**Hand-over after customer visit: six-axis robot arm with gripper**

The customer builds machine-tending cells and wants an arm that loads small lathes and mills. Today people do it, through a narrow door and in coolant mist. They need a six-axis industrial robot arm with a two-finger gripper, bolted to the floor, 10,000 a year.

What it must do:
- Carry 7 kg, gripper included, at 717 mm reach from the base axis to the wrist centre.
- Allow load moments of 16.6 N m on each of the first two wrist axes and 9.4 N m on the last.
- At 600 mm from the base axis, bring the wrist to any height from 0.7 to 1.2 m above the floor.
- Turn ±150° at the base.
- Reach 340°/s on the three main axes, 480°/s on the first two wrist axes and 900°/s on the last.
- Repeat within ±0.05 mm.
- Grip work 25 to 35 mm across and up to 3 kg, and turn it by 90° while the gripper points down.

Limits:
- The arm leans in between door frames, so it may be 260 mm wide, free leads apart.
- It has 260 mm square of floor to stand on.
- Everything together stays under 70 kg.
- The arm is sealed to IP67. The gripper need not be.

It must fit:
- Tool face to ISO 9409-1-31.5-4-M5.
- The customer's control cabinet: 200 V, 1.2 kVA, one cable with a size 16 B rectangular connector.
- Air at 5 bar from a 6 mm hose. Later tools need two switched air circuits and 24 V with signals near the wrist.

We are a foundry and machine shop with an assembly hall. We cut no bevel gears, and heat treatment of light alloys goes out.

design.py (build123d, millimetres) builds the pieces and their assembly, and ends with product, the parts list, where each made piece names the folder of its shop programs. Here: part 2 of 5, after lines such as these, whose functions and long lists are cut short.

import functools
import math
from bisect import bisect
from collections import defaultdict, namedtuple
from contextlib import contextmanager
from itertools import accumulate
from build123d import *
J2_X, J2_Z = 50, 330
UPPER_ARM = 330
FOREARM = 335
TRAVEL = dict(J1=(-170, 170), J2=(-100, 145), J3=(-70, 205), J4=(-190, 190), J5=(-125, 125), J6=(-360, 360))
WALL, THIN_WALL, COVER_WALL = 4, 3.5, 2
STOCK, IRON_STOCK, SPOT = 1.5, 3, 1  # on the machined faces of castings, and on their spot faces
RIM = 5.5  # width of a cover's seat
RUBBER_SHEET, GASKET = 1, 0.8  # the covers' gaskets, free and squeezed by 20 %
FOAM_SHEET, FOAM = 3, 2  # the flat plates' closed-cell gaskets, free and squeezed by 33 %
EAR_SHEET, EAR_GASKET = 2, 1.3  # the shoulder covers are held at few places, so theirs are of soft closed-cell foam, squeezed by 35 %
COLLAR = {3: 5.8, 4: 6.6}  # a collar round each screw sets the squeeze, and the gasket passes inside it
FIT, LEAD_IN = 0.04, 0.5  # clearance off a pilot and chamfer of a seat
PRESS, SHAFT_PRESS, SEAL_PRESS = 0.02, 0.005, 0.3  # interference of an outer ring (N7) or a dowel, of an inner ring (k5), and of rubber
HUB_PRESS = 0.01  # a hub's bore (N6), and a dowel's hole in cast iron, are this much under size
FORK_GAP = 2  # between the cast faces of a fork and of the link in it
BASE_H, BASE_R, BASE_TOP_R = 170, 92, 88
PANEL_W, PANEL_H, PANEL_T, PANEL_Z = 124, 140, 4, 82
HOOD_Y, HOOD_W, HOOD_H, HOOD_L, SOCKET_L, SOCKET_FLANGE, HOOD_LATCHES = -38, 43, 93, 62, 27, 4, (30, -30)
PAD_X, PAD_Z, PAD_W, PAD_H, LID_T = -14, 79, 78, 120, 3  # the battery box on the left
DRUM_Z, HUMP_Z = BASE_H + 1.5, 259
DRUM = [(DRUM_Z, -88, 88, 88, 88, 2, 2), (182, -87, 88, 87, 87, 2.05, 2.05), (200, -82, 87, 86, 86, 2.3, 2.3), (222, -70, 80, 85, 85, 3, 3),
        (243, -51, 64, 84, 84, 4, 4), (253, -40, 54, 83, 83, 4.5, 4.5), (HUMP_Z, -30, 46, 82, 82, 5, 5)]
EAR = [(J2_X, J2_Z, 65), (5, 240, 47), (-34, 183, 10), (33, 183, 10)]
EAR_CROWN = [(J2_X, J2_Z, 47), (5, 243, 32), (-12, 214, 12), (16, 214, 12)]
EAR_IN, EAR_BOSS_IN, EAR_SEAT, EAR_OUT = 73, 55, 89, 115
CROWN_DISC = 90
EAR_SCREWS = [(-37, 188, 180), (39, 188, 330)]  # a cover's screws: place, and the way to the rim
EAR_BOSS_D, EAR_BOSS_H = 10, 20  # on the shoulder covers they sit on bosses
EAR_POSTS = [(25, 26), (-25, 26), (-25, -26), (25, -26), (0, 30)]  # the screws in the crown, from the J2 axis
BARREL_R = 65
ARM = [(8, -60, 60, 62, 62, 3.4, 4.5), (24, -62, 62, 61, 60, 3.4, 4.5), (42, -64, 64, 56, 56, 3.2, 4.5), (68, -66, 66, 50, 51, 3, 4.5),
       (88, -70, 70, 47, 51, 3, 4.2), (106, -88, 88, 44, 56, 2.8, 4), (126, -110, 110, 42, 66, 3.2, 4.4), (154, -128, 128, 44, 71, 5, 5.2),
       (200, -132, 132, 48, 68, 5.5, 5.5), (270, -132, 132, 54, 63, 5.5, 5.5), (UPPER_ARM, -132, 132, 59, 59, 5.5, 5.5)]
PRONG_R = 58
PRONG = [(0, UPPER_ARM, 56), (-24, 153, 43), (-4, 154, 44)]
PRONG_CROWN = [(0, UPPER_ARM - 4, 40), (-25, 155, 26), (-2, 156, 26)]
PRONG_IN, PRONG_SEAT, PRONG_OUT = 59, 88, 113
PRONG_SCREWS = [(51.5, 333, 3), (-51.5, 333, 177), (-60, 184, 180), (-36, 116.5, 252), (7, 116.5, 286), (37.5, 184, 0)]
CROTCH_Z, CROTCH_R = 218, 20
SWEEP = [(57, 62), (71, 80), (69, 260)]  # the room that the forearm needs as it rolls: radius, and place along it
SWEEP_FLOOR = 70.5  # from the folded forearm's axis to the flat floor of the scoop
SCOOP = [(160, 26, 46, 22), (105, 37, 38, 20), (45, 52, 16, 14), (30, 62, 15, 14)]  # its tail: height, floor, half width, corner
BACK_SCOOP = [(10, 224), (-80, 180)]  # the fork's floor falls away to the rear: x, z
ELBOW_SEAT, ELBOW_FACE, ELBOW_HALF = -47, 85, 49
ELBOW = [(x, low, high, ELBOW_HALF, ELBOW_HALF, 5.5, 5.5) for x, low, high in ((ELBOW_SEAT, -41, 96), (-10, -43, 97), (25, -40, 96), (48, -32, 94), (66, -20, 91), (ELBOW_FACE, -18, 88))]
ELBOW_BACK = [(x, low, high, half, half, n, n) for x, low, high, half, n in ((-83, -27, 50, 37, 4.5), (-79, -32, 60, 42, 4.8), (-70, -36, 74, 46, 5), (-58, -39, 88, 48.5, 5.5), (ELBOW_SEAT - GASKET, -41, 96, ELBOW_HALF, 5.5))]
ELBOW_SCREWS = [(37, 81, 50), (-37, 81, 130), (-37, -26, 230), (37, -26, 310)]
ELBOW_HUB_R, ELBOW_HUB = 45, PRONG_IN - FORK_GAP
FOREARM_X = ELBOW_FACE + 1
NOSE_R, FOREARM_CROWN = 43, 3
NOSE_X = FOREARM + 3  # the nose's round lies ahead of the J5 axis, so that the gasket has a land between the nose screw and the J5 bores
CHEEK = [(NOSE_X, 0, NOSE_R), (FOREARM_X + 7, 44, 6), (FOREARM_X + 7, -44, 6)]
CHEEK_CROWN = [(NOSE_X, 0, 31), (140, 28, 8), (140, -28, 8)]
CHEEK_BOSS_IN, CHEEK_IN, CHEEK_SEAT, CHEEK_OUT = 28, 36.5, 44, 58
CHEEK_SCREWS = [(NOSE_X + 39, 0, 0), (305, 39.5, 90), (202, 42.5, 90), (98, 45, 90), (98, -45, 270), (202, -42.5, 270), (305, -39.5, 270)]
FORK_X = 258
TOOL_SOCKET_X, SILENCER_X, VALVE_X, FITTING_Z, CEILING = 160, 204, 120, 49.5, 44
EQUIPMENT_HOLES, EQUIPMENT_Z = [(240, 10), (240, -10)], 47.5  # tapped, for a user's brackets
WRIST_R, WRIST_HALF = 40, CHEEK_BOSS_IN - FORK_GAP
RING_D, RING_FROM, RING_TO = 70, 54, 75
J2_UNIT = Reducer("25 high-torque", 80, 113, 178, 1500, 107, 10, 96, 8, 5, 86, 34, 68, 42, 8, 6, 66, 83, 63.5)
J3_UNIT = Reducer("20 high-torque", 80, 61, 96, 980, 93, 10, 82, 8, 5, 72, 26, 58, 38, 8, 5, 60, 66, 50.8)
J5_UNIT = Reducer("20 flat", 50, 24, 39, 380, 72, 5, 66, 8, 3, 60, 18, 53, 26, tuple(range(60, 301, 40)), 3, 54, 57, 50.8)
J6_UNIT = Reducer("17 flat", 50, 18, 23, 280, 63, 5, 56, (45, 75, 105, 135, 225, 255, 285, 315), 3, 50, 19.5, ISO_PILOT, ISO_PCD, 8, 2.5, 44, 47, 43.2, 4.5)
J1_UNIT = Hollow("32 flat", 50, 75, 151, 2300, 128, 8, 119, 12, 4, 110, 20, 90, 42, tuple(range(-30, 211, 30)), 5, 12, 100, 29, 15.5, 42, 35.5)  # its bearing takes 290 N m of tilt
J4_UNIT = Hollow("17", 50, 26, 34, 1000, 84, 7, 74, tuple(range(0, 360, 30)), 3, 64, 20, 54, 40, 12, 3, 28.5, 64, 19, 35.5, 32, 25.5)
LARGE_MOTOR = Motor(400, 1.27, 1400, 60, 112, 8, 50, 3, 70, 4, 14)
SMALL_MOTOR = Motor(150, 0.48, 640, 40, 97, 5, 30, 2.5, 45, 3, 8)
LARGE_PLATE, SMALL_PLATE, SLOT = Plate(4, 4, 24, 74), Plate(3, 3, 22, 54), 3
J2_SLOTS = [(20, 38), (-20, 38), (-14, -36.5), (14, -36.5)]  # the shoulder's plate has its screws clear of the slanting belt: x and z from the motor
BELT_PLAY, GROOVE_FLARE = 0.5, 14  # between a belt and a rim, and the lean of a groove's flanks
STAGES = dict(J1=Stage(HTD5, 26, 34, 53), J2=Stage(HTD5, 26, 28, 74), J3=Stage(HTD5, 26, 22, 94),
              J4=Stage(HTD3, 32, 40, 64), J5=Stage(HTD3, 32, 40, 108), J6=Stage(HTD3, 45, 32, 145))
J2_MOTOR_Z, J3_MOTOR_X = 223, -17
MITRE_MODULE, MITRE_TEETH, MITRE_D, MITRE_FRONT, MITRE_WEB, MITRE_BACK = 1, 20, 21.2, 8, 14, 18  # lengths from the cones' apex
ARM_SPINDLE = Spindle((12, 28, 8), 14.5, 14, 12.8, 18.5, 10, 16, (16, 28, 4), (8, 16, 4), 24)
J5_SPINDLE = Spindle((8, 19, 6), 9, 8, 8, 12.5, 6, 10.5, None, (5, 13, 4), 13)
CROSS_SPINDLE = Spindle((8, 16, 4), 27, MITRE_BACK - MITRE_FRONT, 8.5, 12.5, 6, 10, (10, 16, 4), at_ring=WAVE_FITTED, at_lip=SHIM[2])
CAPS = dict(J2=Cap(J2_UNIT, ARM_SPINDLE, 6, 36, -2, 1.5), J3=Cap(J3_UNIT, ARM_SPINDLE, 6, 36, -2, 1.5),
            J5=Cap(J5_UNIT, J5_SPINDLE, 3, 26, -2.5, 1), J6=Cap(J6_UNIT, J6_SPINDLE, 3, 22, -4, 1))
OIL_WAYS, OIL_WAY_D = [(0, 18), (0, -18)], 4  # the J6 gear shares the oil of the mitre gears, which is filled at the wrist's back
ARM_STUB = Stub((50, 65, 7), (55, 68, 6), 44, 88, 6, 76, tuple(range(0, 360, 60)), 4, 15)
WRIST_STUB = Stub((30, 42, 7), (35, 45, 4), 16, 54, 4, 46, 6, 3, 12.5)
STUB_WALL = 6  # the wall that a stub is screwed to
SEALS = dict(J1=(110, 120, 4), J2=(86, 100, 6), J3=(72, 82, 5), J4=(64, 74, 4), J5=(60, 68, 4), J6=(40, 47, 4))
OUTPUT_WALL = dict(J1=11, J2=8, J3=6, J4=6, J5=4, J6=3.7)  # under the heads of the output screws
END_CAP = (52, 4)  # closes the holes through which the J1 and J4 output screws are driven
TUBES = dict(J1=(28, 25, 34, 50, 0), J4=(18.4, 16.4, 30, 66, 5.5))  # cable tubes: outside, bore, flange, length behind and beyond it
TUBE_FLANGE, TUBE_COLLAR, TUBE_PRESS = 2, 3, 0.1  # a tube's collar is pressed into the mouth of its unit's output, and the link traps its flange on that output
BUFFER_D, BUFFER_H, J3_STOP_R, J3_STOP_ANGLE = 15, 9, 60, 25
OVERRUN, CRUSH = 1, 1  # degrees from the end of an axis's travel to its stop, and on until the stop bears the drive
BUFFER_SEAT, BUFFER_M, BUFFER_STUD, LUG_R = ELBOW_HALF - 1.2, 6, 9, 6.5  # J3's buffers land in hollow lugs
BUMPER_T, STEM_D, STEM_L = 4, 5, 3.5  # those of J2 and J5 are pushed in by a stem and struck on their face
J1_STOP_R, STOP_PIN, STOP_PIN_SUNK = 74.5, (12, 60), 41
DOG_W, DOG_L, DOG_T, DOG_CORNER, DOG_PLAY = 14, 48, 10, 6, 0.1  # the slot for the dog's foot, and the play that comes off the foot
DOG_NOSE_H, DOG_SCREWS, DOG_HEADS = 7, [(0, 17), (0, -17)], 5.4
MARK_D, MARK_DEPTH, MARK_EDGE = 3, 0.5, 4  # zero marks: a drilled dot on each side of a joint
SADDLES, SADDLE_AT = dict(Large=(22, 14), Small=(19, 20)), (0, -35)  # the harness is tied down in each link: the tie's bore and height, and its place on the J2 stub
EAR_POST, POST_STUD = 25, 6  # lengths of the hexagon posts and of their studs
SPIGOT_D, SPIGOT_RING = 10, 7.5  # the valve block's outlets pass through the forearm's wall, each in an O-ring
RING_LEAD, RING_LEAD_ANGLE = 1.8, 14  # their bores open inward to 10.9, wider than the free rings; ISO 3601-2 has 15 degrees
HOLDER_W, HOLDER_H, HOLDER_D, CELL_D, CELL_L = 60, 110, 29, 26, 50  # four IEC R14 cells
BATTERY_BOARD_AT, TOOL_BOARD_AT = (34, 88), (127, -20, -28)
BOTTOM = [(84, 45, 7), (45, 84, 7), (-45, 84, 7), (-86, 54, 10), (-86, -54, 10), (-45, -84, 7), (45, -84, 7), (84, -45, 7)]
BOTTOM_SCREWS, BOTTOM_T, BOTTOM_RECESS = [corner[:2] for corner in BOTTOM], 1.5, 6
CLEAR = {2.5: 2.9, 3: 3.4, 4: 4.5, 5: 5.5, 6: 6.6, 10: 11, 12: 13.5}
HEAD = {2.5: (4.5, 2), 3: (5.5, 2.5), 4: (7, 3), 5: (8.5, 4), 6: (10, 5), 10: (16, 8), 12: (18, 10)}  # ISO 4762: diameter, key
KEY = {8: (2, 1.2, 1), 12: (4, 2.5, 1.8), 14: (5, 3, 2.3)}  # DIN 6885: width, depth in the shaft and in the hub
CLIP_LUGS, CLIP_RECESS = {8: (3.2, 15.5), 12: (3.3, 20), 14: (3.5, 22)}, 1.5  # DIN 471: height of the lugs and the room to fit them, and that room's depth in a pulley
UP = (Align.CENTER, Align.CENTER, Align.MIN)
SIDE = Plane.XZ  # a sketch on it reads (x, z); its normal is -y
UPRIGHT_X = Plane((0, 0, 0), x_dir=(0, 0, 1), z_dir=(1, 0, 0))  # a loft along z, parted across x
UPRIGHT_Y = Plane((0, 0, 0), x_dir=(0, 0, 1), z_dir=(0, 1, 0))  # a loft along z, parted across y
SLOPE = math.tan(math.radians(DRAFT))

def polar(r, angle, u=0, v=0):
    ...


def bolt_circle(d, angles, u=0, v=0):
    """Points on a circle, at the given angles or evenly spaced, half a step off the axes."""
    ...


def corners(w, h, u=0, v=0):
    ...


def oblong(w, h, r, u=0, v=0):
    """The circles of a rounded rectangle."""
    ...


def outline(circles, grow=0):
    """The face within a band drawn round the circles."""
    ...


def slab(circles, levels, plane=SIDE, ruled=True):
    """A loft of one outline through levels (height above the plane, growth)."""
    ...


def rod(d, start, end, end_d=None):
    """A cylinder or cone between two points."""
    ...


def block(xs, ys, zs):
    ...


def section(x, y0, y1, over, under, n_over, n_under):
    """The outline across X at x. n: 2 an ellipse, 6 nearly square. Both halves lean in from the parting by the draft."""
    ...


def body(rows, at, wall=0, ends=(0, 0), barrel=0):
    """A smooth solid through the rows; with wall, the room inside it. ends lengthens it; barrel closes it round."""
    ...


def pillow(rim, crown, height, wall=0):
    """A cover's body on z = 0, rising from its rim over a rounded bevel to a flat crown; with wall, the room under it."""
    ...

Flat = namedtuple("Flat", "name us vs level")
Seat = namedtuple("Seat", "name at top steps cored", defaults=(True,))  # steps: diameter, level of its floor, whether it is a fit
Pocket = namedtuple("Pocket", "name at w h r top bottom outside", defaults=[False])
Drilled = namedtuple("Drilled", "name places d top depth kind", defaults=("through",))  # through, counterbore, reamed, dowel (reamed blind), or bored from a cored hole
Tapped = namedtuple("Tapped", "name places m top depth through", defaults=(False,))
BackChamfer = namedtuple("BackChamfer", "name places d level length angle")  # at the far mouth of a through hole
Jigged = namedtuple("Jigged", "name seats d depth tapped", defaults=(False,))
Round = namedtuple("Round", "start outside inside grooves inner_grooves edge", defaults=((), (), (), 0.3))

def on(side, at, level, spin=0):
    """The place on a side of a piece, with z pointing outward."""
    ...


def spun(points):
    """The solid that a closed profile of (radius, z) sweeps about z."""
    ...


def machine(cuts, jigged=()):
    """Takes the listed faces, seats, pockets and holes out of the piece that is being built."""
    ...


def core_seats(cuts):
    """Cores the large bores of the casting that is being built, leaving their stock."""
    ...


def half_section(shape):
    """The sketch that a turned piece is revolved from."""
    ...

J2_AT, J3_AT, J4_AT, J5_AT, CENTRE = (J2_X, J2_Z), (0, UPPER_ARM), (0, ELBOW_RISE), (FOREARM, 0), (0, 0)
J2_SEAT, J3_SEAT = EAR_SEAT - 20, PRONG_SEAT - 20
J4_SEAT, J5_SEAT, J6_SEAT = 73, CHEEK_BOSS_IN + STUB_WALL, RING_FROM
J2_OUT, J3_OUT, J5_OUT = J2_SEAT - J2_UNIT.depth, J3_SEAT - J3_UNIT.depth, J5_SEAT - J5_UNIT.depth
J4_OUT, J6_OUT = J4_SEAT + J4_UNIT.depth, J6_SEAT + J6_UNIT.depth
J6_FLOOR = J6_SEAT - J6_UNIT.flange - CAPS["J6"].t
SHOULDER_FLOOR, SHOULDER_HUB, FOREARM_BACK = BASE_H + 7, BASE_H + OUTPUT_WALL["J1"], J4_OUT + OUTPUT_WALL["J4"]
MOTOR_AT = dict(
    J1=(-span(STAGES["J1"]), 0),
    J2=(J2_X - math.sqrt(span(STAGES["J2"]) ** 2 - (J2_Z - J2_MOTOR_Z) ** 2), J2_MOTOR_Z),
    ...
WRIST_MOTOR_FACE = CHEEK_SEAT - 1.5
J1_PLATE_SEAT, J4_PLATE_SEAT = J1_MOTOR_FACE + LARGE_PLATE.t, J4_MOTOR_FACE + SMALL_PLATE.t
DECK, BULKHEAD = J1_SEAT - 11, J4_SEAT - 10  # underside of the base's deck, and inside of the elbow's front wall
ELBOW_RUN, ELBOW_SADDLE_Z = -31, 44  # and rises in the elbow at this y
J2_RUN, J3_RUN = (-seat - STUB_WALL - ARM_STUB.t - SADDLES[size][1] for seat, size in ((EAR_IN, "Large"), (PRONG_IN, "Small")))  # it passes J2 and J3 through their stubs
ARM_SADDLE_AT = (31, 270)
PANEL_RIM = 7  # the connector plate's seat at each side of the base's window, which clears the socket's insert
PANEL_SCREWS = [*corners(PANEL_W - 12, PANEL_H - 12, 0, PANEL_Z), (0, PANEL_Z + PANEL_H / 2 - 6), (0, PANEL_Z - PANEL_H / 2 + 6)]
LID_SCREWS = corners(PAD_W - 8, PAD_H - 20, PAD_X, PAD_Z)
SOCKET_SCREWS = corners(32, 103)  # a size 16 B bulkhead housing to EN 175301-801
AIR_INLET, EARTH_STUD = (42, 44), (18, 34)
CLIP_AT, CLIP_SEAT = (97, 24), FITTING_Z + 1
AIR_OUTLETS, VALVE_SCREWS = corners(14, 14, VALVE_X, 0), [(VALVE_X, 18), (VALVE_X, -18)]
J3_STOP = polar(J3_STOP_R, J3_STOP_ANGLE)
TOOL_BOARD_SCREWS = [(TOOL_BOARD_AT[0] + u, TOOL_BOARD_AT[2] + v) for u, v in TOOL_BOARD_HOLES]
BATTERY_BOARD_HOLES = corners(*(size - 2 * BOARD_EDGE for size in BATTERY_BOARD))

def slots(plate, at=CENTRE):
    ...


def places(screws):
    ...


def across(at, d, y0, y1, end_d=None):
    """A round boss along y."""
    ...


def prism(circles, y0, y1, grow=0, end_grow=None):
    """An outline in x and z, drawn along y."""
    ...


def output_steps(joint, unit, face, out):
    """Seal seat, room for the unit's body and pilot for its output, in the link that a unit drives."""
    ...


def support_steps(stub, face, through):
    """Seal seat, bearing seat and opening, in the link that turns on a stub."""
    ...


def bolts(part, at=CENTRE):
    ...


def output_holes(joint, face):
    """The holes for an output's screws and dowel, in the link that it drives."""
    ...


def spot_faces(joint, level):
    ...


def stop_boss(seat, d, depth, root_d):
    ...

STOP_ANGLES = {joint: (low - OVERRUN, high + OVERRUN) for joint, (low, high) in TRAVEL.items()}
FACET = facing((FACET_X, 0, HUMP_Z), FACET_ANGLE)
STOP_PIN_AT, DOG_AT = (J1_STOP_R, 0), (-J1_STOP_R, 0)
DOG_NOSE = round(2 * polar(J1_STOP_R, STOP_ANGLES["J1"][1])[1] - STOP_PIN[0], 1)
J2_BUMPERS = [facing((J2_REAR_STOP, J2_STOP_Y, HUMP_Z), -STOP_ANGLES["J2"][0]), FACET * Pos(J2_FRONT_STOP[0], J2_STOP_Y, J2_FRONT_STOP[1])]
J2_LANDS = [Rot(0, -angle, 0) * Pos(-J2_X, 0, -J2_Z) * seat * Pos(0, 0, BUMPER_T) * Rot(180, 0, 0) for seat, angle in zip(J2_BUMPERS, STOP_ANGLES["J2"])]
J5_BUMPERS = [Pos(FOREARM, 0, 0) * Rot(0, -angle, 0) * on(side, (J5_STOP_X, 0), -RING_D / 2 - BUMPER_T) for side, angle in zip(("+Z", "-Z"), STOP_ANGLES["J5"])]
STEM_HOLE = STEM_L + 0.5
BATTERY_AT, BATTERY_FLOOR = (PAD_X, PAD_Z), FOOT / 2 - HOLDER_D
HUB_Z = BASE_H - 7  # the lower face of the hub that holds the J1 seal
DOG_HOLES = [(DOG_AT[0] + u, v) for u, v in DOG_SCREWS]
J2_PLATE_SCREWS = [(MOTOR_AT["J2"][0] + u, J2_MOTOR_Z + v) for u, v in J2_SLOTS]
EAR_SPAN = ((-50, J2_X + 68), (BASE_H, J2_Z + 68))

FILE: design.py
SHOULDER_CUTS = {
    "-Z": [Seat("J1 output seat", CENTRE, STOCK - HUB_Z, [(SEALS["J1"][1] + 14, -HUB_Z, False), *output_steps("J1", J1_UNIT, -HUB_Z, -BASE_H),
                                                          (TUBES["J1"][2], -BASE_H - TUBE_FLANGE, False), (TUBES["J1"][0] + 2, -SHOULDER_HUB - 2, False)]),
           *output_holes("J1", -BASE_H),
           Pocket("stop dog slot", DOG_AT, DOG_W, DOG_L, DOG_CORNER, -DRUM_Z, -DRUM_Z - DOG_T), Tapped("stop dog screws", DOG_HOLES, 5, -DRUM_Z - DOG_T, 11)],
    "+Z": [Seat("end cap seat", CENTRE, HUMP_Z, [(END_CAP[0], HUMP_Z - 7, True)]), spot_faces("J1", SHOULDER_HUB)],
    "+Y": [Flat("left cover seat", *EAR_SPAN, EAR_SEAT),
           Seat("J2 unit seat", J2_AT, EAR_SEAT, [(J2_UNIT.od + 3, J2_SEAT, False), (J2_UNIT.body, EAR_BOSS_IN - 1, True)]),
           Tapped("J2 unit screws", bolts(J2_UNIT, J2_AT), J2_UNIT.m, J2_SEAT, 10.5),
           Tapped("cover and motor plate screws", places(EAR_SCREWS) + J2_PLATE_SCREWS, 4, EAR_SEAT, 10.5)],
    "-Y": [Flat("right cover seat", *EAR_SPAN, EAR_SEAT),
           Seat("stub seat", J2_AT, EAR_IN + STUB_WALL + STOCK, [(ARM_STUB.od + 6, EAR_IN + STUB_WALL, False), (ARM_STUB.seal[0], EAR_IN - 1, True)]),
           Tapped("stub screws", bolts(ARM_STUB, J2_AT), ARM_STUB.m, EAR_IN + STUB_WALL, STUB_WALL, True),
           Tapped("cover screws", places(EAR_SCREWS), 4, EAR_SEAT, 10.5)]}
SHOULDER_JIG = [Jigged("J2 bumpers", J2_BUMPERS, STEM_D, STEM_HOLE),
                Jigged("J1 and J2 zero marks", [on("-X", (0, DRUM_Z + MARK_EDGE), BASE_TOP_R), on("+X", (EAR_BOSS_IN + MARK_EDGE, J2_Z), J2_X + BARREL_R)], MARK_D, MARK_DEPTH)]


def plate_pads(plate, at, y0, y1, reach):
    """The two pads that a motor plate is screwed to; each runs reach away from the motor."""
    half = plate.m + 1
    return [prism(oblong(plate.along + 2 * half + 2, 2 * half + far, 3, at[0], at[1] + way * (plate.across + far) / 2), y0, y1) for way, far in zip((1, -1), reach)]


@functools.cache
def shoulder_casting():
    rough, window = EAR_SEAT + STOCK, oblong(LARGE_MOTOR.face + 4, LARGE_MOTOR.face + 4, 6, *MOTOR_AT["J2"])
    with BuildPart() as room:
        add(body(DRUM, UPRIGHT_Y, WALL))
        add(block((-100, 100), (-EAR_IN, EAR_IN), (SHOULDER_FLOOR, HUMP_Z - WALL)), mode=Mode.INTERSECT)
        split(bisect_by=Plane(FACET).offset(-WALL), keep=Keep.BOTTOM)
        add(rod(2 * EAR_IN + 12, (0, 0, SHOULDER_FLOOR), (0, 0, SHOULDER_HUB + SPOT), J1_UNIT.out + 10), mode=Mode.SUBTRACT)  # the floor thickens toward the J1 output
        add(slab(oblong(22, 66, 6, 0, -30), [(SHOULDER_FLOOR - 2, 0), (SHOULDER_HUB + 2, 1)], Plane.XY))  # the harness's channel
        add(slab(oblong(DOG_W, DOG_L, DOG_CORNER, *DOG_AT), [(DRUM_Z, 2 * WALL), (DRUM_Z + DOG_T + WALL, WALL)], Plane.XY), mode=Mode.SUBTRACT)  # the pad over the stop dog
        add([rod(16, (*at, DRUM_Z), (*at, DRUM_Z + DOG_T + 17), 14) for at in DOG_HOLES], mode=Mode.SUBTRACT)
        add([stop_boss(seat, d, STEM_HOLE + deeper, d - 2) for seat, d, deeper in zip(J2_BUMPERS, (12, 30), (3.5, 7.5))], mode=Mode.SUBTRACT)
        for way in (1, -1):
            add([prism(window, way * EAR_IN, way * EAR_OUT), prism(EAR, way * (EAR_IN + WALL), way * EAR_OUT, -RIM)])
            add([across(at, 11, way * EAR_IN, way * EAR_OUT) for at in places(EAR_SCREWS)], mode=Mode.SUBTRACT)
        for (x, z), high in zip(J2_SLOTS[::2], (10, 15)):  # the motor plate's pads; the lower one runs into the rim
            add(prism(oblong(2 * abs(x) + 12, high, 3, MOTOR_AT["J2"][0], J2_MOTOR_Z + z + 4.5 - high / 2), EAR_IN, EAR_OUT), mode=Mode.SUBTRACT)
        add(across(J2_AT, ARM_STUB.od + 2, -EAR_IN, -EAR_IN - STUB_WALL - STOCK), mode=Mode.SUBTRACT)
    with BuildPart() as shoulder:
        add(body(DRUM, UPRIGHT_Y))
        split(bisect_by=Plane(FACET), keep=Keep.BOTTOM)
        for way in (1, -1):
            add(prism(EAR, way * EAR_IN, way * rough, 0.6, 0))
        add(across(J2_AT, 2 * BARREL_R, EAR_BOSS_IN, EAR_IN))
        add(rod(SEALS["J1"][1] + 10, (0, 0, HUB_Z - STOCK), (0, 0, DRUM_Z)))
        add([stop_boss(seat, BUFFER_D + 1, 8, BUFFER_D + 5) for seat in J2_BUMPERS])
        add(room.part, mode=Mode.SUBTRACT)
        core_seats(SHOULDER_CUTS)
    return shoulder.part


def make_shoulder():
    with BuildPart() as shoulder:
        add(shoulder_casting())
        machine(SHOULDER_CUTS, SHOULDER_JIG)
    return shoulder.part


# ================================================================ The J1 stop
STOP_PIN_BLANK = Round(0, [(STOP_PIN[0] + PRESS, STOP_PIN[1])], edge=0.8)
DOG_FOOT, DOG_ROOT = oblong(DOG_W - DOG_PLAY, DOG_L - DOG_PLAY, DOG_CORNER), 1
DOG_CUTS = {"+Z": [Drilled("screws", DOG_SCREWS, CLEAR[5], DOG_T, DOG_T), Drilled("screw heads", DOG_SCREWS, 9.5, DOG_T, DOG_HEADS, "counterbore")]}


def make_stop_pin():
    with BuildPart() as pin:
        revolve(half_section(STOP_PIN_BLANK))
    return pin.part


def make_stop_dog():
    with BuildPart() as dog:
        with BuildSketch():
            add(outline(DOG_FOOT))
        extrude(amount=DOG_T + DOG_NOSE_H)
        chamfer(dog.edges().group_by(Axis.Z)[0], LEAD_IN)
        with BuildSketch(Plane.YZ):
            with Locations([(way * (DOG_NOSE + DOG_L) / 2, DOG_T + DOG_NOSE_H) for way in (1, -1)]):
                RectangleRounded(DOG_L, 2 * DOG_NOSE_H, DOG_ROOT)
        extrude(amount=DOG_W, both=True, mode=Mode.SUBTRACT)
        machine(DOG_CUTS)
    return dog.part


# ================================================================ Upper arm
J3_PLATE_SCREWS = corners(LARGE_PLATE.across, LARGE_PLATE.along, *MOTOR_AT["J3"])
BARREL_LEFT, BARREL_RIGHT = EAR_BOSS_IN - FORK_GAP, EAR_IN - FORK_GAP
LAND_DEPTH, LUG_FACE, LUG_SPAN = 13, ELBOW_HALF + 2, (7, 22)  # the bosses behind the J2 stops; the J3 lugs' faces, and their degrees beyond the stop
LUG_CORE = (14, LUG_SPAN[1])  # the rear lugs are cored out from inside the prongs
PRONG_SPAN = ((-76, 62), (98, UPPER_ARM + PRONG_R + 2))
UPPER_ARM_CUTS = {
    "+Y": [Flat("left cover seat", *PRONG_SPAN, PRONG_SEAT),
           Seat("J3 unit seat", J3_AT, PRONG_SEAT, [(J3_UNIT.od + 1, J3_SEAT, False), (J3_UNIT.body, PRONG_IN - 1, True)]),
           Seat("J2 output seat", CENTRE, BARREL_LEFT, [*output_steps("J2", J2_UNIT, BARREL_LEFT, J2_OUT), (30, J2_OUT - OUTPUT_WALL["J2"] - 2, False)]),
           *output_holes("J2", J2_OUT),
           Tapped("J3 unit screws", bolts(J3_UNIT, J3_AT), J3_UNIT.m, J3_SEAT, J3_SEAT - PRONG_IN, True),
           Tapped("cover and motor plate screws", places(PRONG_SCREWS) + J3_PLATE_SCREWS, 4, PRONG_SEAT, 10.5)],
    "-Y": [Flat("right cover seat", *PRONG_SPAN, PRONG_SEAT),
           Seat("stub seat", J3_AT, PRONG_SEAT, [(ARM_STUB.od + 4, PRONG_IN + STUB_WALL, False), (ARM_STUB.seal[0], PRONG_IN - 1, True)]),
           Seat("J2 bearing seat", CENTRE, BARREL_RIGHT, support_steps(ARM_STUB, BARREL_RIGHT, BARREL_RIGHT - 19)), spot_faces("J2", OUTPUT_WALL["J2"] - J2_OUT),
           Tapped("stub screws", bolts(ARM_STUB, J3_AT), ARM_STUB.m, PRONG_IN + STUB_WALL, STUB_WALL, True),
           Tapped("cover screws", places(PRONG_SCREWS), 4, PRONG_SEAT, 10.5)]}
ARM_SADDLE = on("-Y", ARM_SADDLE_AT, -J3_RUN - SADDLES["Small"][1])
UPPER_ARM_JIG = [Jigged("harness saddle", [ARM_SADDLE], 4, 6, True),
                 Jigged("J2 and J3 zero marks", [on("+X", (BARREL_LEFT - MARK_EDGE, 0), BARREL_R), on("+Z", (0, -PRONG_IN - MARK_EDGE), UPPER_ARM + PRONG_R - 0.3)], MARK_D, MARK_DEPTH)]


def stop_track(angle):
    """Where the elbow's stop pins stand in the fork at an angle of J3."""
    return polar(J3_STOP_R, J3_STOP_ANGLE + angle, *J3_AT)


def fork_cuts(wall=0):
    """The gap between the prongs, the slope behind it and the scoop in front, which give the forearm room as it folds either way."""
    gap = lambda floor: oblong(2 * PRONG_IN, 300, CROTCH_R, 0, floor + 150)
    flared = lambda x, y, r: [(x + 80, y + 3, r), (x + r, y, r), (x + r, -y, r), (x + 80, -y - 3, r)]
    fork = slab(gap(CROTCH_Z), [(-80, wall + 80 * SLOPE), (0, wall), (80, wall + 80 * SLOPE)], Plane.YZ)
    back = Solid.make_loft([Plane.YZ.offset(x) * outline(oblong(2 * PRONG_IN - 2, 70, CROTCH_R, 0, z + 35), wall - x * SLOPE).outer_wire() for x, z in BACK_SCOOP], True)
    scoop = Solid.make_loft([Pos(0, 0, z) * outline(flared(x, half - r, r), wall).outer_wire() for z, x, half, r in SCOOP])
    folded = lambda angle: Pos(0, 0, UPPER_ARM) * Rot(0, -angle, 0) * on("+X", J4_AT, 0)
    rolled = [(r + wall, x - wall * share) for (r, x), share in zip(SWEEP, (0.4, 0.4, 0))]
    roll = spun([(0, rolled[0][1]), *rolled, (0, rolled[-1][1])])
    floor = folded(TRAVEL["J3"][0]) * block((-80, 80), (-SWEEP_FLOOR - wall, -120), (0, 300))
    return fork, back, scoop, folded(STOP_ANGLES["J3"][0] - CRUSH) * Rot(0, 0, 90) * roll - floor, folded(STOP_ANGLES["J3"][1] + CRUSH) * Rot(0, 0, -90) * roll


@functools.cache
def upper_arm_casting():
    rough, ledge = PRONG_SEAT + STOCK, PRONG_SEAT - WALL
    lugs = [prism([(*stop_track(angle + beyond * a), LUG_R) for a in LUG_SPAN], way * LUG_FACE, way * (PRONG_IN + 2))
            - across(stop_track(angle), BUFFER_D, way * ELBOW_HALF, way * PRONG_SEAT) for way in (1, -1) for angle, beyond in zip(STOP_ANGLES["J3"], (-1, 1))]
    lug_core = [(*stop_track(STOP_ANGLES["J3"][1] + a), LUG_R - WALL) for a in LUG_CORE]
    with BuildPart() as room:
        add(body(ARM, UPRIGHT_X, WALL, barrel=PRONG_R))
        add(block((-100, 100), (-ledge, ledge), (14, 500)), mode=Mode.INTERSECT)
        for way in (1, -1):
            add(prism(PRONG, way * (ledge - 2), way * PRONG_OUT, -RIM - 1))
        for cut in fork_cuts(WALL):
            add(cut, mode=Mode.SUBTRACT)
        add([stop_boss(land, 28, LAND_DEPTH, 24) for land in J2_LANDS], mode=Mode.SUBTRACT)
        add(across(CENTRE, 2 * (BARREL_R - WALL), WALL - BARREL_RIGHT, BARREL_LEFT - WALL))
        add(across(CENTRE, 2 * (BARREL_R + 1.5 + WALL), BARREL_LEFT - WALL, PRONG_OUT), mode=Mode.SUBTRACT)
        add(across(CENTRE, J2_UNIT.body + 4, J2_OUT - OUTPUT_WALL["J2"] - SPOT, BARREL_LEFT, SEALS["J2"][1] + 14), mode=Mode.SUBTRACT)
        add(across(CENTRE, ARM_STUB.seal[1] + 9, 18 - BARREL_RIGHT, -BARREL_RIGHT), mode=Mode.SUBTRACT)
        add(across(J3_AT, J3_UNIT.od + 4, PRONG_IN, J3_SEAT + STOCK), mode=Mode.SUBTRACT)
        add(across(J3_AT, ARM_STUB.od + 2, -PRONG_IN, -PRONG_IN - STUB_WALL - STOCK), mode=Mode.SUBTRACT)
        add(stop_boss(ARM_SADDLE, 10, 10, 12), mode=Mode.SUBTRACT)
        for way in (1, -1):
            add([across(polar(2, a, u, v), 14, way * (PRONG_SEAT - 16), way * PRONG_OUT) for u, v, a in PRONG_SCREWS], mode=Mode.SUBTRACT)
        for x, z in corners(LARGE_PLATE.across + 20, 0, *MOTOR_AT["J3"])[:2]:  # the motor plate's pads
            add(prism(oblong(30, LARGE_PLATE.along + 12, 3, x, z), PRONG_SEAT - 15, PRONG_OUT), mode=Mode.SUBTRACT)
    with BuildPart() as arm:
        add(body(ARM, UPRIGHT_X, barrel=PRONG_R))
        add(block((-100, 100), (-rough, rough), (0, 500)), mode=Mode.INTERSECT)
        for cut in fork_cuts():
            add(cut, mode=Mode.SUBTRACT)
        add([stop_boss(land, BUFFER_D, 18, 26) for land in J2_LANDS])
        add(across(CENTRE, 2 * BARREL_R, -BARREL_RIGHT, BARREL_LEFT))
        add(across(CENTRE, 2 * (BARREL_R + 1.5), BARREL_LEFT, PRONG_OUT), mode=Mode.SUBTRACT)
        add(lugs)
        add(room.part, mode=Mode.SUBTRACT)
        add([prism(lug_core, way * (LUG_FACE + WALL + 1), way * (PRONG_IN + WALL + 2), 0, 0.5) for way in (1, -1)], mode=Mode.SUBTRACT)
        core_seats(UPPER_ARM_CUTS)
    return arm.part


def make_upper_arm():
    with BuildPart() as arm:
        add(upper_arm_casting())
        machine(UPPER_ARM_CUTS, UPPER_ARM_JIG)
    return arm.part


# ================================================================ Elbow
ELBOW_SPAN = ((-52, 52), (-46, 100))
BUFFER_CUTS = [Drilled("stop seat", [J3_STOP], BUFFER_D + 1, ELBOW_HALF, ELBOW_HALF - BUFFER_SEAT, "counterbore"), Tapped("stop stud", [J3_STOP], BUFFER_M, BUFFER_SEAT, BUFFER_STUD + 0.5)]
J4_PLATE_SCREWS = corners(SMALL_PLATE.across, SMALL_PLATE.along, *MOTOR_AT["J4"])
ELBOW_SADDLE = on("-X", (ELBOW_RUN, ELBOW_SADDLE_Z), -SADDLES["Small"][1])
ELBOW_CUTS = {
    "-X": [Flat("cover seat", *ELBOW_SPAN, -ELBOW_SEAT), Tapped("cover screws", places(ELBOW_SCREWS), 4, -ELBOW_SEAT, 10.5),
           Drilled("motor plate seats", J4_PLATE_SCREWS, 12, SPOT - J4_PLATE_SEAT, SPOT, "counterbore")],
    "+X": [Flat("front face", *ELBOW_SPAN, ELBOW_FACE),
           Seat("J4 unit seat", J4_AT, ELBOW_FACE, [(J4_UNIT.od + 1, J4_SEAT, False), (J4_UNIT.body, BULKHEAD - 1, True)]),
           Tapped("J4 unit screws", bolts(J4_UNIT, J4_AT), J4_UNIT.m, J4_SEAT, J4_SEAT - BULKHEAD, True)],
    "+Y": [Seat("J3 output seat", CENTRE, ELBOW_HUB, [*output_steps("J3", J3_UNIT, ELBOW_HUB, J3_OUT), (24, J3_OUT - OUTPUT_WALL["J3"] - 2, False)]),
           *output_holes("J3", J3_OUT), *BUFFER_CUTS],
    "-Y": [Seat("J3 bearing seat", CENTRE, ELBOW_HUB, support_steps(ARM_STUB, ELBOW_HUB, ELBOW_HUB - 18)), spot_faces("J3", OUTPUT_WALL["J3"] - J3_OUT), *BUFFER_CUTS]}
ELBOW_JIG = [Jigged("motor plate screws", [on("-X", at, -J4_PLATE_SEAT) for at in J4_PLATE_SCREWS], 3, 7.5, True), Jigged("harness saddle", [ELBOW_SADDLE], 4, 6, True),
             Jigged("J3 and J4 zero marks", [on("-Y", (0, PRONG_R + MARK_EDGE), ELBOW_HALF), on("+Z", (ELBOW_FACE - MARK_EDGE, 0), ELBOW[-1][2] + 1)], MARK_D, MARK_DEPTH)]


@functools.cache
def elbow_casting():
    with BuildPart() as room:
        add(body(ELBOW, SIDE, THIN_WALL, ends=(3, 0)))
        add(block((BULKHEAD, 100), (-60, 60), (-60, 110)), mode=Mode.SUBTRACT)
        add(across(CENTRE, J3_UNIT.body - 4, J3_OUT - OUTPUT_WALL["J3"] - SPOT, ELBOW_HALF - 2, 2 * ELBOW_HUB_R - 2), mode=Mode.SUBTRACT)
        add(across(CENTRE, ARM_STUB.seal[1] + 8, 17 - ELBOW_HUB, -ELBOW_HUB), mode=Mode.SUBTRACT)
        add([rod(14, (ELBOW_SEAT - 5, *polar(2, a, u, v)), (ELBOW_SEAT + 15, *polar(2, a, u, v))) for u, v, a in ELBOW_SCREWS], mode=Mode.SUBTRACT)
        add([across(J3_STOP, 13, way * (ELBOW_HALF - 15), way * ELBOW_HALF) for way in (1, -1)], mode=Mode.SUBTRACT)
        for way in (1, -1):  # the J4 motor's plate lies on two shelves, which lead its heat into the walls
            shelf = oblong(34, SMALL_PLATE.along + 11, 5.5, way * (SMALL_PLATE.across / 2 + 11.5), MOTOR_AT["J4"][1])
            add(slab(shelf, [(J4_PLATE_SEAT + 1.5, 0), (J4_PLATE_SEAT + 10.5, 0)], Plane.YZ), mode=Mode.SUBTRACT)
        add([rod(10, (J4_PLATE_SEAT - SPOT, *at), (J4_PLATE_SEAT + 2, *at)) for at in J4_PLATE_SCREWS], mode=Mode.SUBTRACT)
        add(slab(oblong(30, 10, 4.5, -10), [(0, 0), (-10, 0)], Plane(ELBOW_SADDLE)), mode=Mode.SUBTRACT)
    with BuildPart() as elbow:
        add(body(ELBOW, SIDE, ends=(STOCK, STOCK)))
        add(on("+Y", CENTRE, 0) * spun([(0, -ELBOW_HUB), (ELBOW_HUB_R, -ELBOW_HUB), (ELBOW_HUB_R + ELBOW_HUB * SLOPE, 0), (ELBOW_HUB_R, ELBOW_HUB), (0, ELBOW_HUB)]))
        add(room.part, mode=Mode.SUBTRACT)
        core_seats(ELBOW_CUTS)
    return elbow.part


def make_elbow():
    with BuildPart() as elbow:
        add(elbow_casting())
        machine(ELBOW_CUTS, ELBOW_JIG)
    return elbow.part


# ================================================================ Forearm
CHEEK_SPAN = ((FOREARM_X - 3, NOSE_X + NOSE_R + 2), (-53, 53))

def cheek_cuts(joint):
    through = [(x, z) for x, z in places(CHEEK_SCREWS) if FORK_X < x < FOREARM]
    return [Flat("cover seat", *CHEEK_SPAN, CHEEK_SEAT),
            Pocket("motor plate seat", MOTOR_AT[joint], 44, SMALL_PLATE.across + 15, 10, CHEEK_SEAT, WRIST_MOTOR_FACE),
            Tapped("cover screws", [at for at in places(CHEEK_SCREWS) if at not in through], 3, CHEEK_SEAT, 6),
            Tapped("cover screws in the fork", through, 3, CHEEK_SEAT, CHEEK_SEAT - CHEEK_IN, True),
            Tapped("motor plate screws", slots(SMALL_PLATE, MOTOR_AT[joint]), 3, WRIST_MOTOR_FACE, 8, True)]


FOREARM_CUTS = {
    "-Y": [*cheek_cuts("J5"), Seat("J5 unit seat", J5_AT, CHEEK_SEAT, [(J5_UNIT.od + 1, J5_SEAT, False), (J5_UNIT.body, CHEEK_BOSS_IN - 1, True)]),
           Tapped("J5 unit screws", bolts(J5_UNIT, J5_AT), J5_UNIT.m, J5_SEAT, STUB_WALL, True),
           Tapped("board screws", TOOL_BOARD_SCREWS, 3, 7 - TOOL_BOARD_AT[1], 7, True)],
    "+Y": [*cheek_cuts("J6"), Seat("stub seat", J5_AT, CHEEK_SEAT, [(J5_UNIT.od + 1, J5_SEAT, False), (WRIST_STUB.seal[0], CHEEK_BOSS_IN - 1, True)]),
           Tapped("stub screws", bolts(WRIST_STUB, J5_AT), WRIST_STUB.m, J5_SEAT, STUB_WALL, True)],
    "-X": [Flat("rear face", (-48, 48), (-56, 56), -FOREARM_X),
           Seat("J4 output seat", CENTRE, -FOREARM_X, [*output_steps("J4", J4_UNIT, -FOREARM_X, -J4_OUT),
                                                      (TUBES["J4"][2], -J4_OUT - TUBE_FLANGE, False), (22, -FOREARM_BACK - 2, False)]),
           *output_holes("J4", -J4_OUT)],
    "+Z": [Drilled("socket seat", [(TOOL_SOCKET_X, 0)], 20, FITTING_Z + 3, 3, "counterbore"),
           Drilled("silencer seat", [(SILENCER_X, 0)], 16, FITTING_Z + 3, 3, "counterbore"), Drilled("clip seat", [CLIP_AT], 16, CLIP_SEAT + 2, 2, "counterbore"),
           Pocket("air outlet seat", (VALVE_X, 0), 28, 46, 9, FITTING_Z + 4, FITTING_Z, outside=True),
           Tapped("tool socket", [(TOOL_SOCKET_X, 0)], 12, FITTING_Z, FITTING_Z - CEILING, True),
           Tapped("silencer", [(SILENCER_X, 0)], 5, FITTING_Z, FITTING_Z - CEILING, True),
           Drilled("air outlets", AIR_OUTLETS, SPIGOT_D, FITTING_Z, FITTING_Z - CEILING, "reamed"),
           BackChamfer("lead-ins for the O-rings", AIR_OUTLETS, SPIGOT_D, CEILING, RING_LEAD, RING_LEAD_ANGLE),
           Drilled("valve screws", VALVE_SCREWS, CLEAR[3], FITTING_Z, FITTING_Z - CEILING),
           Drilled("equipment seats", EQUIPMENT_HOLES, 9, EQUIPMENT_Z + 1, 1, "counterbore"), Tapped("equipment holes", EQUIPMENT_HOLES, 4, EQUIPMENT_Z, 7)],
    "+X": [Drilled("end cap seat", [CENTRE], END_CAP[0], FORK_X, WALL, "bored"), Drilled("J4 screw seats", [CENTRE], J4_UNIT.out_pcd + 8, FOREARM_BACK + SPOT, SPOT, "counterbore")]}
FOREARM_JIG = [Jigged("J5 bumpers", J5_BUMPERS, STEM_D, STEM_HOLE),
               Jigged("J4 and J5 zero marks", [on("+Z", (FOREARM_X + MARK_EDGE, 0), FITTING_Z + 3.5), on("+Z", (FOREARM, -CHEEK_BOSS_IN - MARK_EDGE), WRIST_R + 1.3)], MARK_D, MARK_DEPTH)]


@functools.cache
def forearm_casting():
    rough = CHEEK_SEAT + STOCK
    side = [CHEEK[0], *((x - 20, z * 1.01, r) for x, z, r in CHEEK[1:])]  # the covers' outline, run on past the rear face
    half = lambda wall, y: slab(side, [(0, FOREARM_CROWN - wall), (y / 2, FOREARM_CROWN - 1 - wall), (y, 0.3 - wall)], ruled=False)
    crowned = lambda wall: [half(wall, way * (rough + wall)) for way in (1, -1)]
    with BuildPart() as room:
        add(crowned(WALL))
        add(block((FOREARM_BACK + SPOT, FORK_X - WALL), (-60, 60), (-60, 60)), mode=Mode.INTERSECT)
        add(slab(oblong(40, 54, 4, VALVE_X - 2), [(CEILING, 0), (60, 0)], Plane.XY), mode=Mode.SUBTRACT)
        add([rod(24, (x, 0, CEILING), (x, 0, 60)) for x in (TOOL_SOCKET_X, SILENCER_X)], mode=Mode.SUBTRACT)
        add([rod(10, (*at, EQUIPMENT_Z - 11), (*at, 60)) for at in EQUIPMENT_HOLES], mode=Mode.SUBTRACT)
        for way, joint in ((-1, "J5"), (1, "J6")):
            add(plate_pads(SMALL_PLATE, MOTOR_AT[joint], way * (WRIST_MOTOR_FACE - 8), way * (WRIST_MOTOR_FACE + STOCK), (22, 22)), mode=Mode.SUBTRACT)
            add([across(polar(1, a, u, v), 11, way * (CHEEK_SEAT - 10), way * 60) for u, v, a in CHEEK_SCREWS], mode=Mode.SUBTRACT)
        add([prism(oblong(8, 20, 3.5, x, z - 6), TOOL_BOARD_AT[1], TOOL_BOARD_AT[1] - 7) for x, z in TOOL_BOARD_SCREWS], mode=Mode.SUBTRACT)
    with BuildPart() as forearm:
        add(crowned(0))
        add(block((0, FOREARM_X - STOCK), (-60, 60), (-60, 60)), mode=Mode.SUBTRACT)
        add(slab(oblong(200, 2 * CHEEK_IN, 6, FORK_X + 100), [(-60, 0), (60, 0)], Plane.XY), mode=Mode.SUBTRACT)
        for way in (1, -1):
            add(across(J5_AT, 2 * WRIST_R, way * CHEEK_BOSS_IN, way * CHEEK_IN, 2 * NOSE_R))
            add(prism(oblong(38, 2 * NOSE_R - 10, 10, FORK_X + 20), way * (CHEEK_IN + WALL), way * CHEEK_OUT), mode=Mode.SUBTRACT)
        add([stop_boss(seat, BUFFER_D + 1, 10, BUFFER_D + 2) - rod(END_CAP[0] + 2, (FORK_X, 0, 0), (FOREARM, 0, 0)) for seat in J5_BUMPERS])
        add(room.part, mode=Mode.SUBTRACT)
        add(rod(END_CAP[0] - 2 * STOCK, (FORK_X - 10, 0, 0), (FORK_X + 1, 0, 0)), mode=Mode.SUBTRACT)
        core_seats(FOREARM_CUTS)
    return forearm.part


def make_forearm():
    with BuildPart() as forearm:
        add(forearm_casting())
        machine(FOREARM_CUTS, FOREARM_JIG)
    return forearm.part


# ================================================================ Wrist
WRIST_FLOOR, WRIST_NOSE = J5_OUT - OUTPUT_WALL["J5"] - SPOT, RING_FROM - 0.5
WRIST_CUTS = {
    "-Y": [Seat("J5 output seat", CENTRE, WRIST_HALF, [*output_steps("J5", J5_UNIT, WRIST_HALF, J5_OUT), (18, WRIST_FLOOR - 1, False)]),
           *output_holes("J5", J5_OUT)],
    "+Y": [Seat("J5 bearing seat", CENTRE, WRIST_HALF, support_steps(WRIST_STUB, WRIST_HALF, WRIST_FLOOR - 1)), spot_faces("J5", -WRIST_FLOOR - SPOT)],
    "+X": [Flat("nose", (-37, 37), (-37, 37), WRIST_NOSE),
           Seat("J6 cap seat", CENTRE, WRIST_NOSE, [(J6_UNIT.od + 1, J6_FLOOR, False), (CAPS["J6"].boss, 14, True)]),
           Tapped("J6 unit screws", bolts(J6_UNIT), J6_UNIT.m, J6_FLOOR, 10.5), Drilled("oil ways", OIL_WAYS, OIL_WAY_D, J6_FLOOR, 17)],
    "-X": [Drilled("oil plug seat", [CENTRE], 10, WRIST_R + 1, 3, "counterbore"), Tapped("oil plug", [CENTRE], 5, WRIST_R - 2, 6, True)]}
WRIST_JIG = [Jigged("J5 zero mark", [on("+Z", (0, MARK_EDGE - WRIST_HALF), WRIST_R)], MARK_D, MARK_DEPTH)]


@functools.cache
def wrist_casting():
    with BuildPart() as room:
        add(across(CENTRE, 2 * (WRIST_R - WALL), -WRIST_FLOOR, WRIST_FLOOR))
        add(rod(MITRE_D + 2.6, (0, 0, 0), (MITRE_BACK, 0, 0)))
        add(rod(CAPS["J6"].boss + 8, (21, 0, 0), (50, 0, 0)), mode=Mode.SUBTRACT)
        add(rod(14, (8 - WRIST_R, 0, 0), (-50, 0, 0)), mode=Mode.SUBTRACT)
    with BuildPart() as wrist:
        add(slab([(0, 0, WRIST_R), (38, -24, 7), (38, 24, 7)], [(-WRIST_HALF, 0), (0, 1), (WRIST_HALF, 0)]))
        add(on("+X", CENTRE, 0) * spun([(0, WRIST_R), (WRIST_HALF - 1, WRIST_R), (RING_D / 2, J6_FLOOR - 1.5), (RING_D / 2, WRIST_NOSE + STOCK), (0, WRIST_NOSE + STOCK)]))
        add(room.part, mode=Mode.SUBTRACT)
        core_seats(WRIST_CUTS)
    return wrist.part


def make_wrist():
    with BuildPart() as wrist:
        add(wrist_casting())
        machine(WRIST_CUTS, WRIST_JIG)
    return wrist.part


# ================================================================ Covers, lids and gaskets
COVER_FLOOR = {3: 4, 4: 6}  # under the head of a cover's screw
CROWN_BOSS = EAR_IN + STUB_WALL + ARM_STUB.t + EAR_POST - EAR_SEAT - EAR_GASKET  # where the posts meet the shoulder covers
CROWN_FLOOR = CROWN_BOSS + 2.5
CROWN_SCREWS = [(J2_X + u, J2_Z + v) for u, v in EAR_POSTS]


def collars(screws, m, height, plane=Plane.XY):
    ring = spun([(CLEAR[m] / 2, 0), (CLEAR[m] / 2 + height * SLOPE, -height), (COLLAR[m] / 2 - height * SLOPE, -height), (COLLAR[m] / 2, 0)])
    return [plane.location * Pos(*at) * ring for at in places(screws)]


def screw_pockets(screws, m, height, plane=Plane.XY):
    """The bosses, the open pockets and the cored holes of a cover's rim screws."""
    notch = lambda u, v, a: [(u, v, HEAD[m][0] / 2 + 0.5), (*polar(16, a, u, v), HEAD[m][0] / 2 + 1.5)]
    bosses = [slab(notch(*s), [(-3, COVER_WALL - 0.4), (height, COVER_WALL + 1.5 * height * SLOPE)], plane) for s in screws]
    pockets = [slab(notch(*s), [(COVER_FLOOR[m], 0), (height, 1.5 * height * SLOPE)], plane) for s in screws]
    holes = [plane * rod(CLEAR[m], (u, v, 0), (u, v, COVER_FLOOR[m] + 1), CLEAR[m] + 0.5) for u, v, _ in screws]
    return bosses, pockets, holes


def side_cover(rim, crown, height, screws, m):
    bosses, pockets, holes = screw_pockets(screws, m, height + 1)
    with BuildPart() as room:
        add(pillow(rim, crown, height, COVER_WALL))
        add(bosses, mode=Mode.SUBTRACT)
    with BuildPart() as cover:
        add(pillow(rim, crown, height))
        add(room.part, mode=Mode.SUBTRACT)
        add(pockets, mode=Mode.SUBTRACT)
        add(holes, mode=Mode.SUBTRACT)
        add(collars(screws, m, GASKET))
    return cover.part


@functools.cache
def make_right_shoulder_cover():
    height = EAR_OUT - EAR_SEAT - EAR_GASKET
    with BuildPart() as room:
        add(pillow(EAR, EAR_CROWN, height, COVER_WALL))
        add([rod(11, (*at, CROWN_BOSS), (*at, height), 14) for at in CROWN_SCREWS], mode=Mode.SUBTRACT)
        add(screw_pockets(EAR_SCREWS, 4, height)[0], mode=Mode.SUBTRACT)
    with BuildPart() as cover:
        add(pillow(EAR, EAR_CROWN, height))
        add(rod(CROWN_DISC, (*J2_AT, height), (*J2_AT, height + 0.8), CROWN_DISC - 1.2))
        with Locations(places(EAR_SCREWS)):
            Cone(EAR_BOSS_D / 2 + 1, EAR_BOSS_D / 2, EAR_BOSS_H, align=UP)
            Cone(CLEAR[4] / 2, CLEAR[4] / 2 + 0.35, EAR_BOSS_H, align=UP, mode=Mode.SUBTRACT)
        add(room.part, mode=Mode.SUBTRACT)
        add([rod(8, (*at, CROWN_FLOOR), (*at, height + 1), 8.6) for at in CROWN_SCREWS], mode=Mode.SUBTRACT)
        add([rod(CLEAR[4] - 0.1, (*at, CROWN_BOSS - 1), (*at, height), CLEAR[4] + 0.4) for at in CROWN_SCREWS], mode=Mode.SUBTRACT)
        add(collars(EAR_SCREWS, 4, EAR_GASKET))
    return cover.part


def make_left_shoulder_cover():
    right = make_right_shoulder_cover()
    with BuildPart() as cover:
        mirror(right, about=Plane.XZ)
    return cover.part


@functools.cache
def make_right_arm_cover():
    return side_cover(PRONG, PRONG_CROWN, PRONG_OUT - PRONG_SEAT - GASKET, PRONG_SCREWS, 4)


def make_left_arm_cover():
    right = make_right_arm_cover()
    with BuildPart() as cover:
        mirror(right, about=Plane.XZ)
    return cover.part


def make_forearm_cover():
    return side_cover(CHEEK, CHEEK_CROWN, CHEEK_OUT - CHEEK_SEAT - GASKET, CHEEK_SCREWS, 3)


ELBOW_RIM = Plane((ELBOW_SEAT - GASKET, 0, 0), x_dir=(0, -1, 0), z_dir=(-1, 0, 0))


def make_elbow_cover():
    bosses, pockets, holes = screw_pockets(ELBOW_SCREWS, 4, 37, ELBOW_RIM)
    with BuildPart() as room:
        add(Pos(COVER_WALL, 0, 0) * body(ELBOW_BACK, SIDE, COVER_WALL - 0.3))
        add(bosses, mode=Mode.SUBTRACT)
    with BuildPart() as cover:
        add(body(ELBOW_BACK, SIDE))
        add(room.part, mode=Mode.SUBTRACT)
        add(pockets, mode=Mode.SUBTRACT)
        add(holes, mode=Mode.SUBTRACT)
        add(collars(ELBOW_SCREWS, 4, GASKET, ELBOW_RIM))
    return cover.part


def gasket(outer, inner, screws, m, thickness=RUBBER_SHEET):
    """Drawn at its free thickness. A screw that has a direction gets a notch that way, the others a hole."""
    hole = COLLAR[m] / 2 + 0.2
    with BuildSketch() as opening:
        add(inner)
        with Locations(places(screws)):
            Circle(hole + 1.5 + thickness, mode=Mode.SUBTRACT)
        offset(amount=-1)
        offset(amount=1)
    with BuildPart() as sheet:
        with BuildSketch():
            add(outer)
            add(opening.sketch, mode=Mode.SUBTRACT)
            for u, v, *way in screws:
                add(outline([(u, v, hole), (*polar(12, *way, u, v), hole)]) if way else Face(Wire.make_circle(hole, Plane((u, v)))), mode=Mode.SUBTRACT)
        extrude(amount=thickness)
    return sheet.part


def make_shoulder_gasket():
    return gasket(outline(EAR, -0.3), outline(EAR, 0.5 - RIM), EAR_SCREWS, 4, EAR_SHEET)


def make_arm_gasket():
    return gasket(outline(PRONG, -0.3), outline(PRONG, 0.5 - RIM), PRONG_SCREWS, 4)


def make_forearm_gasket():
    return gasket(outline(CHEEK, -0.3), outline(CHEEK, -WALL), CHEEK_SCREWS, 3)


def make_elbow_gasket():
    _, low, high, half, _, n, _ = ELBOW[0]
    outer = Rot(0, 90, 0) * Face(section(0, low + 0.3, high - 0.3, half - 0.3, half - 0.3, n, n))
    return gasket(outer, outline(oblong(2 * half, high - low, 28, 0, (low + high) / 2), -RIM), ELBOW_SCREWS, 4)


PANEL = oblong(PANEL_W, PANEL_H, 8, 0, PANEL_Z)
SOCKET_CUTOUT = oblong(34, 82, 3, -HOOD_Y, PANEL_Z)  # the plate is drawn as seen from behind
PANEL_THREADS = [*((u - HOOD_Y, v + PANEL_Z, 4) for u, v in SOCKET_SCREWS), (-EARTH_STUD[0], EARTH_STUD[1], 4), (-AIR_INLET[0], AIR_INLET[1], 8)]
STANDOFF_D, STANDOFF_H, STANDOFF_THREAD = 4.2, 10, 4
BOARD_STANDOFFS = [(BATTERY_BOARD_AT[0] + u, BATTERY_BOARD_AT[1] + v) for u, v in BATTERY_BOARD_HOLES]


def make_connector_gasket():
    return gasket(outline(PANEL, -0.3), outline(PANEL, -PANEL_RIM), PANEL_SCREWS, 4, FOAM_SHEET)


def make_bottom_gasket():
    return gasket(outline(BOTTOM), outline(BOTTOM, -4), BOTTOM_SCREWS, 4, FOAM_SHEET)


def make_connector_plate():
    with BuildPart() as plate:
        with BuildSketch():
            add(outline(PANEL))
            add(outline(SOCKET_CUTOUT), mode=Mode.SUBTRACT)
            with Locations(PANEL_SCREWS):
                Circle(CLEAR[4] / 2, mode=Mode.SUBTRACT)
            with Locations([(-y, z) for y, z in BOARD_STANDOFFS]):
                Circle(STANDOFF_D / 2, mode=Mode.SUBTRACT)
            for u, v, m in PANEL_THREADS:
                with Locations((u, v)):
                    Circle(m / 2, mode=Mode.SUBTRACT)
        extrude(amount=PANEL_T)
    return plate.part


def make_bottom_plate():
    with BuildPart() as plate:
        with BuildSketch():
            add(outline(BOTTOM))
            with Locations(BOTTOM_SCREWS):
                Circle(CLEAR[4] / 2, mode=Mode.SUBTRACT)
        extrude(amount=BOTTOM_T)
    return plate.part


LID = oblong(PAD_W, PAD_H, 8, *BATTERY_AT)


def make_battery_gasket():
    return gasket(outline(LID, -0.3), outline(oblong(HOLDER_W, HOLDER_H, 4, *BATTERY_AT), -2), [(u, v, 180 * (u < PAD_X)) for u, v in LID_SCREWS], 3, FOAM_SHEET)


def make_battery_lid():
    screws = [(u - PAD_X, v - PAD_Z) for u, v in LID_SCREWS]
    with BuildPart() as lid:
        with BuildSketch():
            RectangleRounded(PAD_W, PAD_H, LID[0][2])
        extrude(amount=LID_T, taper=5)
        fillet(lid.edges().group_by(Axis.Z)[-1], 0.8)
        with Locations(screws):
            Cone(CLEAR[3] / 2, CLEAR[3] / 2 + 0.1, LID_T, align=UP, mode=Mode.SUBTRACT)
        add(collars(screws, 3, FOAM))
        add([slab(oblong(3, 2 * CELL_L - 4, 1, u), [(0, 0), (0.4 - FOAM, -0.2)], Plane.XY) for u, _ in CELL_PLACES[:2]])  # ribs that keep the cells in
    return lid.part


# ================================================================ Motor plates
def plate_outline(plate, motor):
    body_r, ear_r = motor.face / 2 - motor.pcd / math.sqrt(8) + plate.t / 2, plate.m + 2
    body_c, ear_c = bolt_circle(motor.pcd, 4), corners(plate.along + SLOT, plate.across)
    return [(*(ear_c if ear else body_c)[k], ear_r if ear else body_r) for k, ear in ((0, 0), (0, 1), (1, 1), (1, 0), (2, 0), (2, 1), (3, 1), (3, 0))]


def belt_spin(joint, side, axis):
    """The turn about a joint's axis that points x at its motor."""
    to = (on(side, axis, 0).inverse() * on(side, MOTOR_AT[joint], 0)).position
    return math.degrees(math.atan2(to.Y, to.X))


SHOULDER_SLOTS = [(u, -v) for u, v in J2_SLOTS]
SHOULDER_PLATE = sorted([(*at, 7) for at in SHOULDER_SLOTS + bolt_circle(LARGE_MOTOR.pcd, 4)], key=lambda circle: math.atan2(circle[1], circle[0]))
MotorPlate = namedtuple("MotorPlate", "plate motor edge slots slot_angle")
MOTOR_PLATES = dict(
    large=MotorPlate(LARGE_PLATE, LARGE_MOTOR, plate_outline(LARGE_PLATE, LARGE_MOTOR), slots(LARGE_PLATE), 0),
    small=MotorPlate(SMALL_PLATE, SMALL_MOTOR, plate_outline(SMALL_PLATE, SMALL_MOTOR), slots(SMALL_PLATE), 0),
    shoulder=MotorPlate(LARGE_PLATE, LARGE_MOTOR, SHOULDER_PLATE, SHOULDER_SLOTS, belt_spin("J2", "+Y", J2_AT)))


def motor_plate(kind):
    plate, motor, edge, slot_places, slot_angle = MOTOR_PLATES[kind]
    with BuildPart() as bracket:
        with BuildSketch():
            add(outline(edge))
            Circle(motor.pilot / 2 + 0.1, mode=Mode.SUBTRACT)
            with PolarLocations(motor.pcd / 2, 4, 45):
                Circle(motor.m / 2, mode=Mode.SUBTRACT)
            with Locations(slot_places):  # the plate slides along the belt to tighten it
                SlotCenterToCenter(SLOT, CLEAR[plate.m], slot_angle, mode=Mode.SUBTRACT)
        extrude(amount=plate.t)
    return bracket.part


def make_large_motor_plate():
    return motor_plate("large")


def make_small_motor_plate():
    return motor_plate("small")


def make_shoulder_motor_plate():
    return motor_plate("shoulder")


# ================================================================ Pulleys for HTD belts
Pulley = namedtuple("Pulley", "profile teeth blank start bore screws")  # start: where the teeth begin


def tip_diameter(profile, teeth):
    return round(teeth * profile.pitch / math.pi - 2 * profile.pld, 2)


def recessed_bore(d, end):
    """A pulley's bore, and the room for the circlip at its end."""
    return [(d - HUB_PRESS, end - CLIP_RECESS), (CLIP_LUGS[d][1], end)]


def motor_pulley_size(stage, motor):
    """Its rim lies on the motor's side; the driven pulley has one on the belt's other side."""
    p = stage.profile
    start = p.plane - p.width / 2 - BELT_PLAY
    tip, end = tip_diameter(p, stage.driver), start + p.face
    blank = Round(motor.pilot_h, [(motor.shaft + 8, max(start - p.rim, motor.pilot_h + 0.5)), (round(tip) + 4, start), (tip, end)], recessed_bore(motor.shaft, end))
    return Pulley(p, stage.driver, blank, start, motor.shaft, [])


def driven_pulley_size(stage, spindle):
    p, bore, end = stage.profile, spindle.bearing[0], spindle.outer + CLIP_RECESS
    tip, start = tip_diameter(p, stage.driven), end - p.rim - p.face
    return Pulley(p, stage.driven, Round(0, [(spindle.hub, start), (tip, end - p.rim), (round(tip) + 4, end)], recessed_bore(bore, end)), start, bore, [])


def hollow_pulley_size(stage, unit):
    p = stage.profile
    tip = tip_diameter(p, stage.driven)
    return Pulley(p, stage.driven, Round(-2, [(round(tip) + 4, 0), (tip, p.face)], [(unit.end_d, 0), (unit.bore, p.face)]), 0, 0, bolt_circle(unit.end_pcd, 6))


PULLEYS = dict(large_motor=motor_pulley_size(STAGES["J1"], LARGE_MOTOR), small_motor=motor_pulley_size(STAGES["J4"], SMALL_MOTOR), j6_motor=motor_pulley_size(STAGES["J6"], SMALL_MOTOR),
               J1=hollow_pulley_size(STAGES["J1"], J1_UNIT), J2=driven_pulley_size(STAGES["J2"], ARM_SPINDLE), J3=driven_pulley_size(STAGES["J3"], ARM_SPINDLE),
               J4=hollow_pulley_size(STAGES["J4"], J4_UNIT), J5=driven_pulley_size(STAGES["J5"], J5_SPINDLE), J6=driven_pulley_size(STAGES["J6"], CROSS_SPINDLE))


def keyway(bore):
    width, _, depth = KEY[bore]
    return block((0, bore / 2 + depth), (-width / 2, width / 2), (-60, 60))


def groove_centres(profile):
    """A groove is a band round three circles, measured from the pulley's rim: its round bottom and its flared mouth."""
    mouth, bottom = profile.groove / 2 + 0.3, profile.groove / 2 - profile.depth
    flare = (mouth - bottom) * math.tan(math.radians(GROOVE_FLARE))
    return [(mouth, flare), (bottom, 0), (mouth, -flare)]
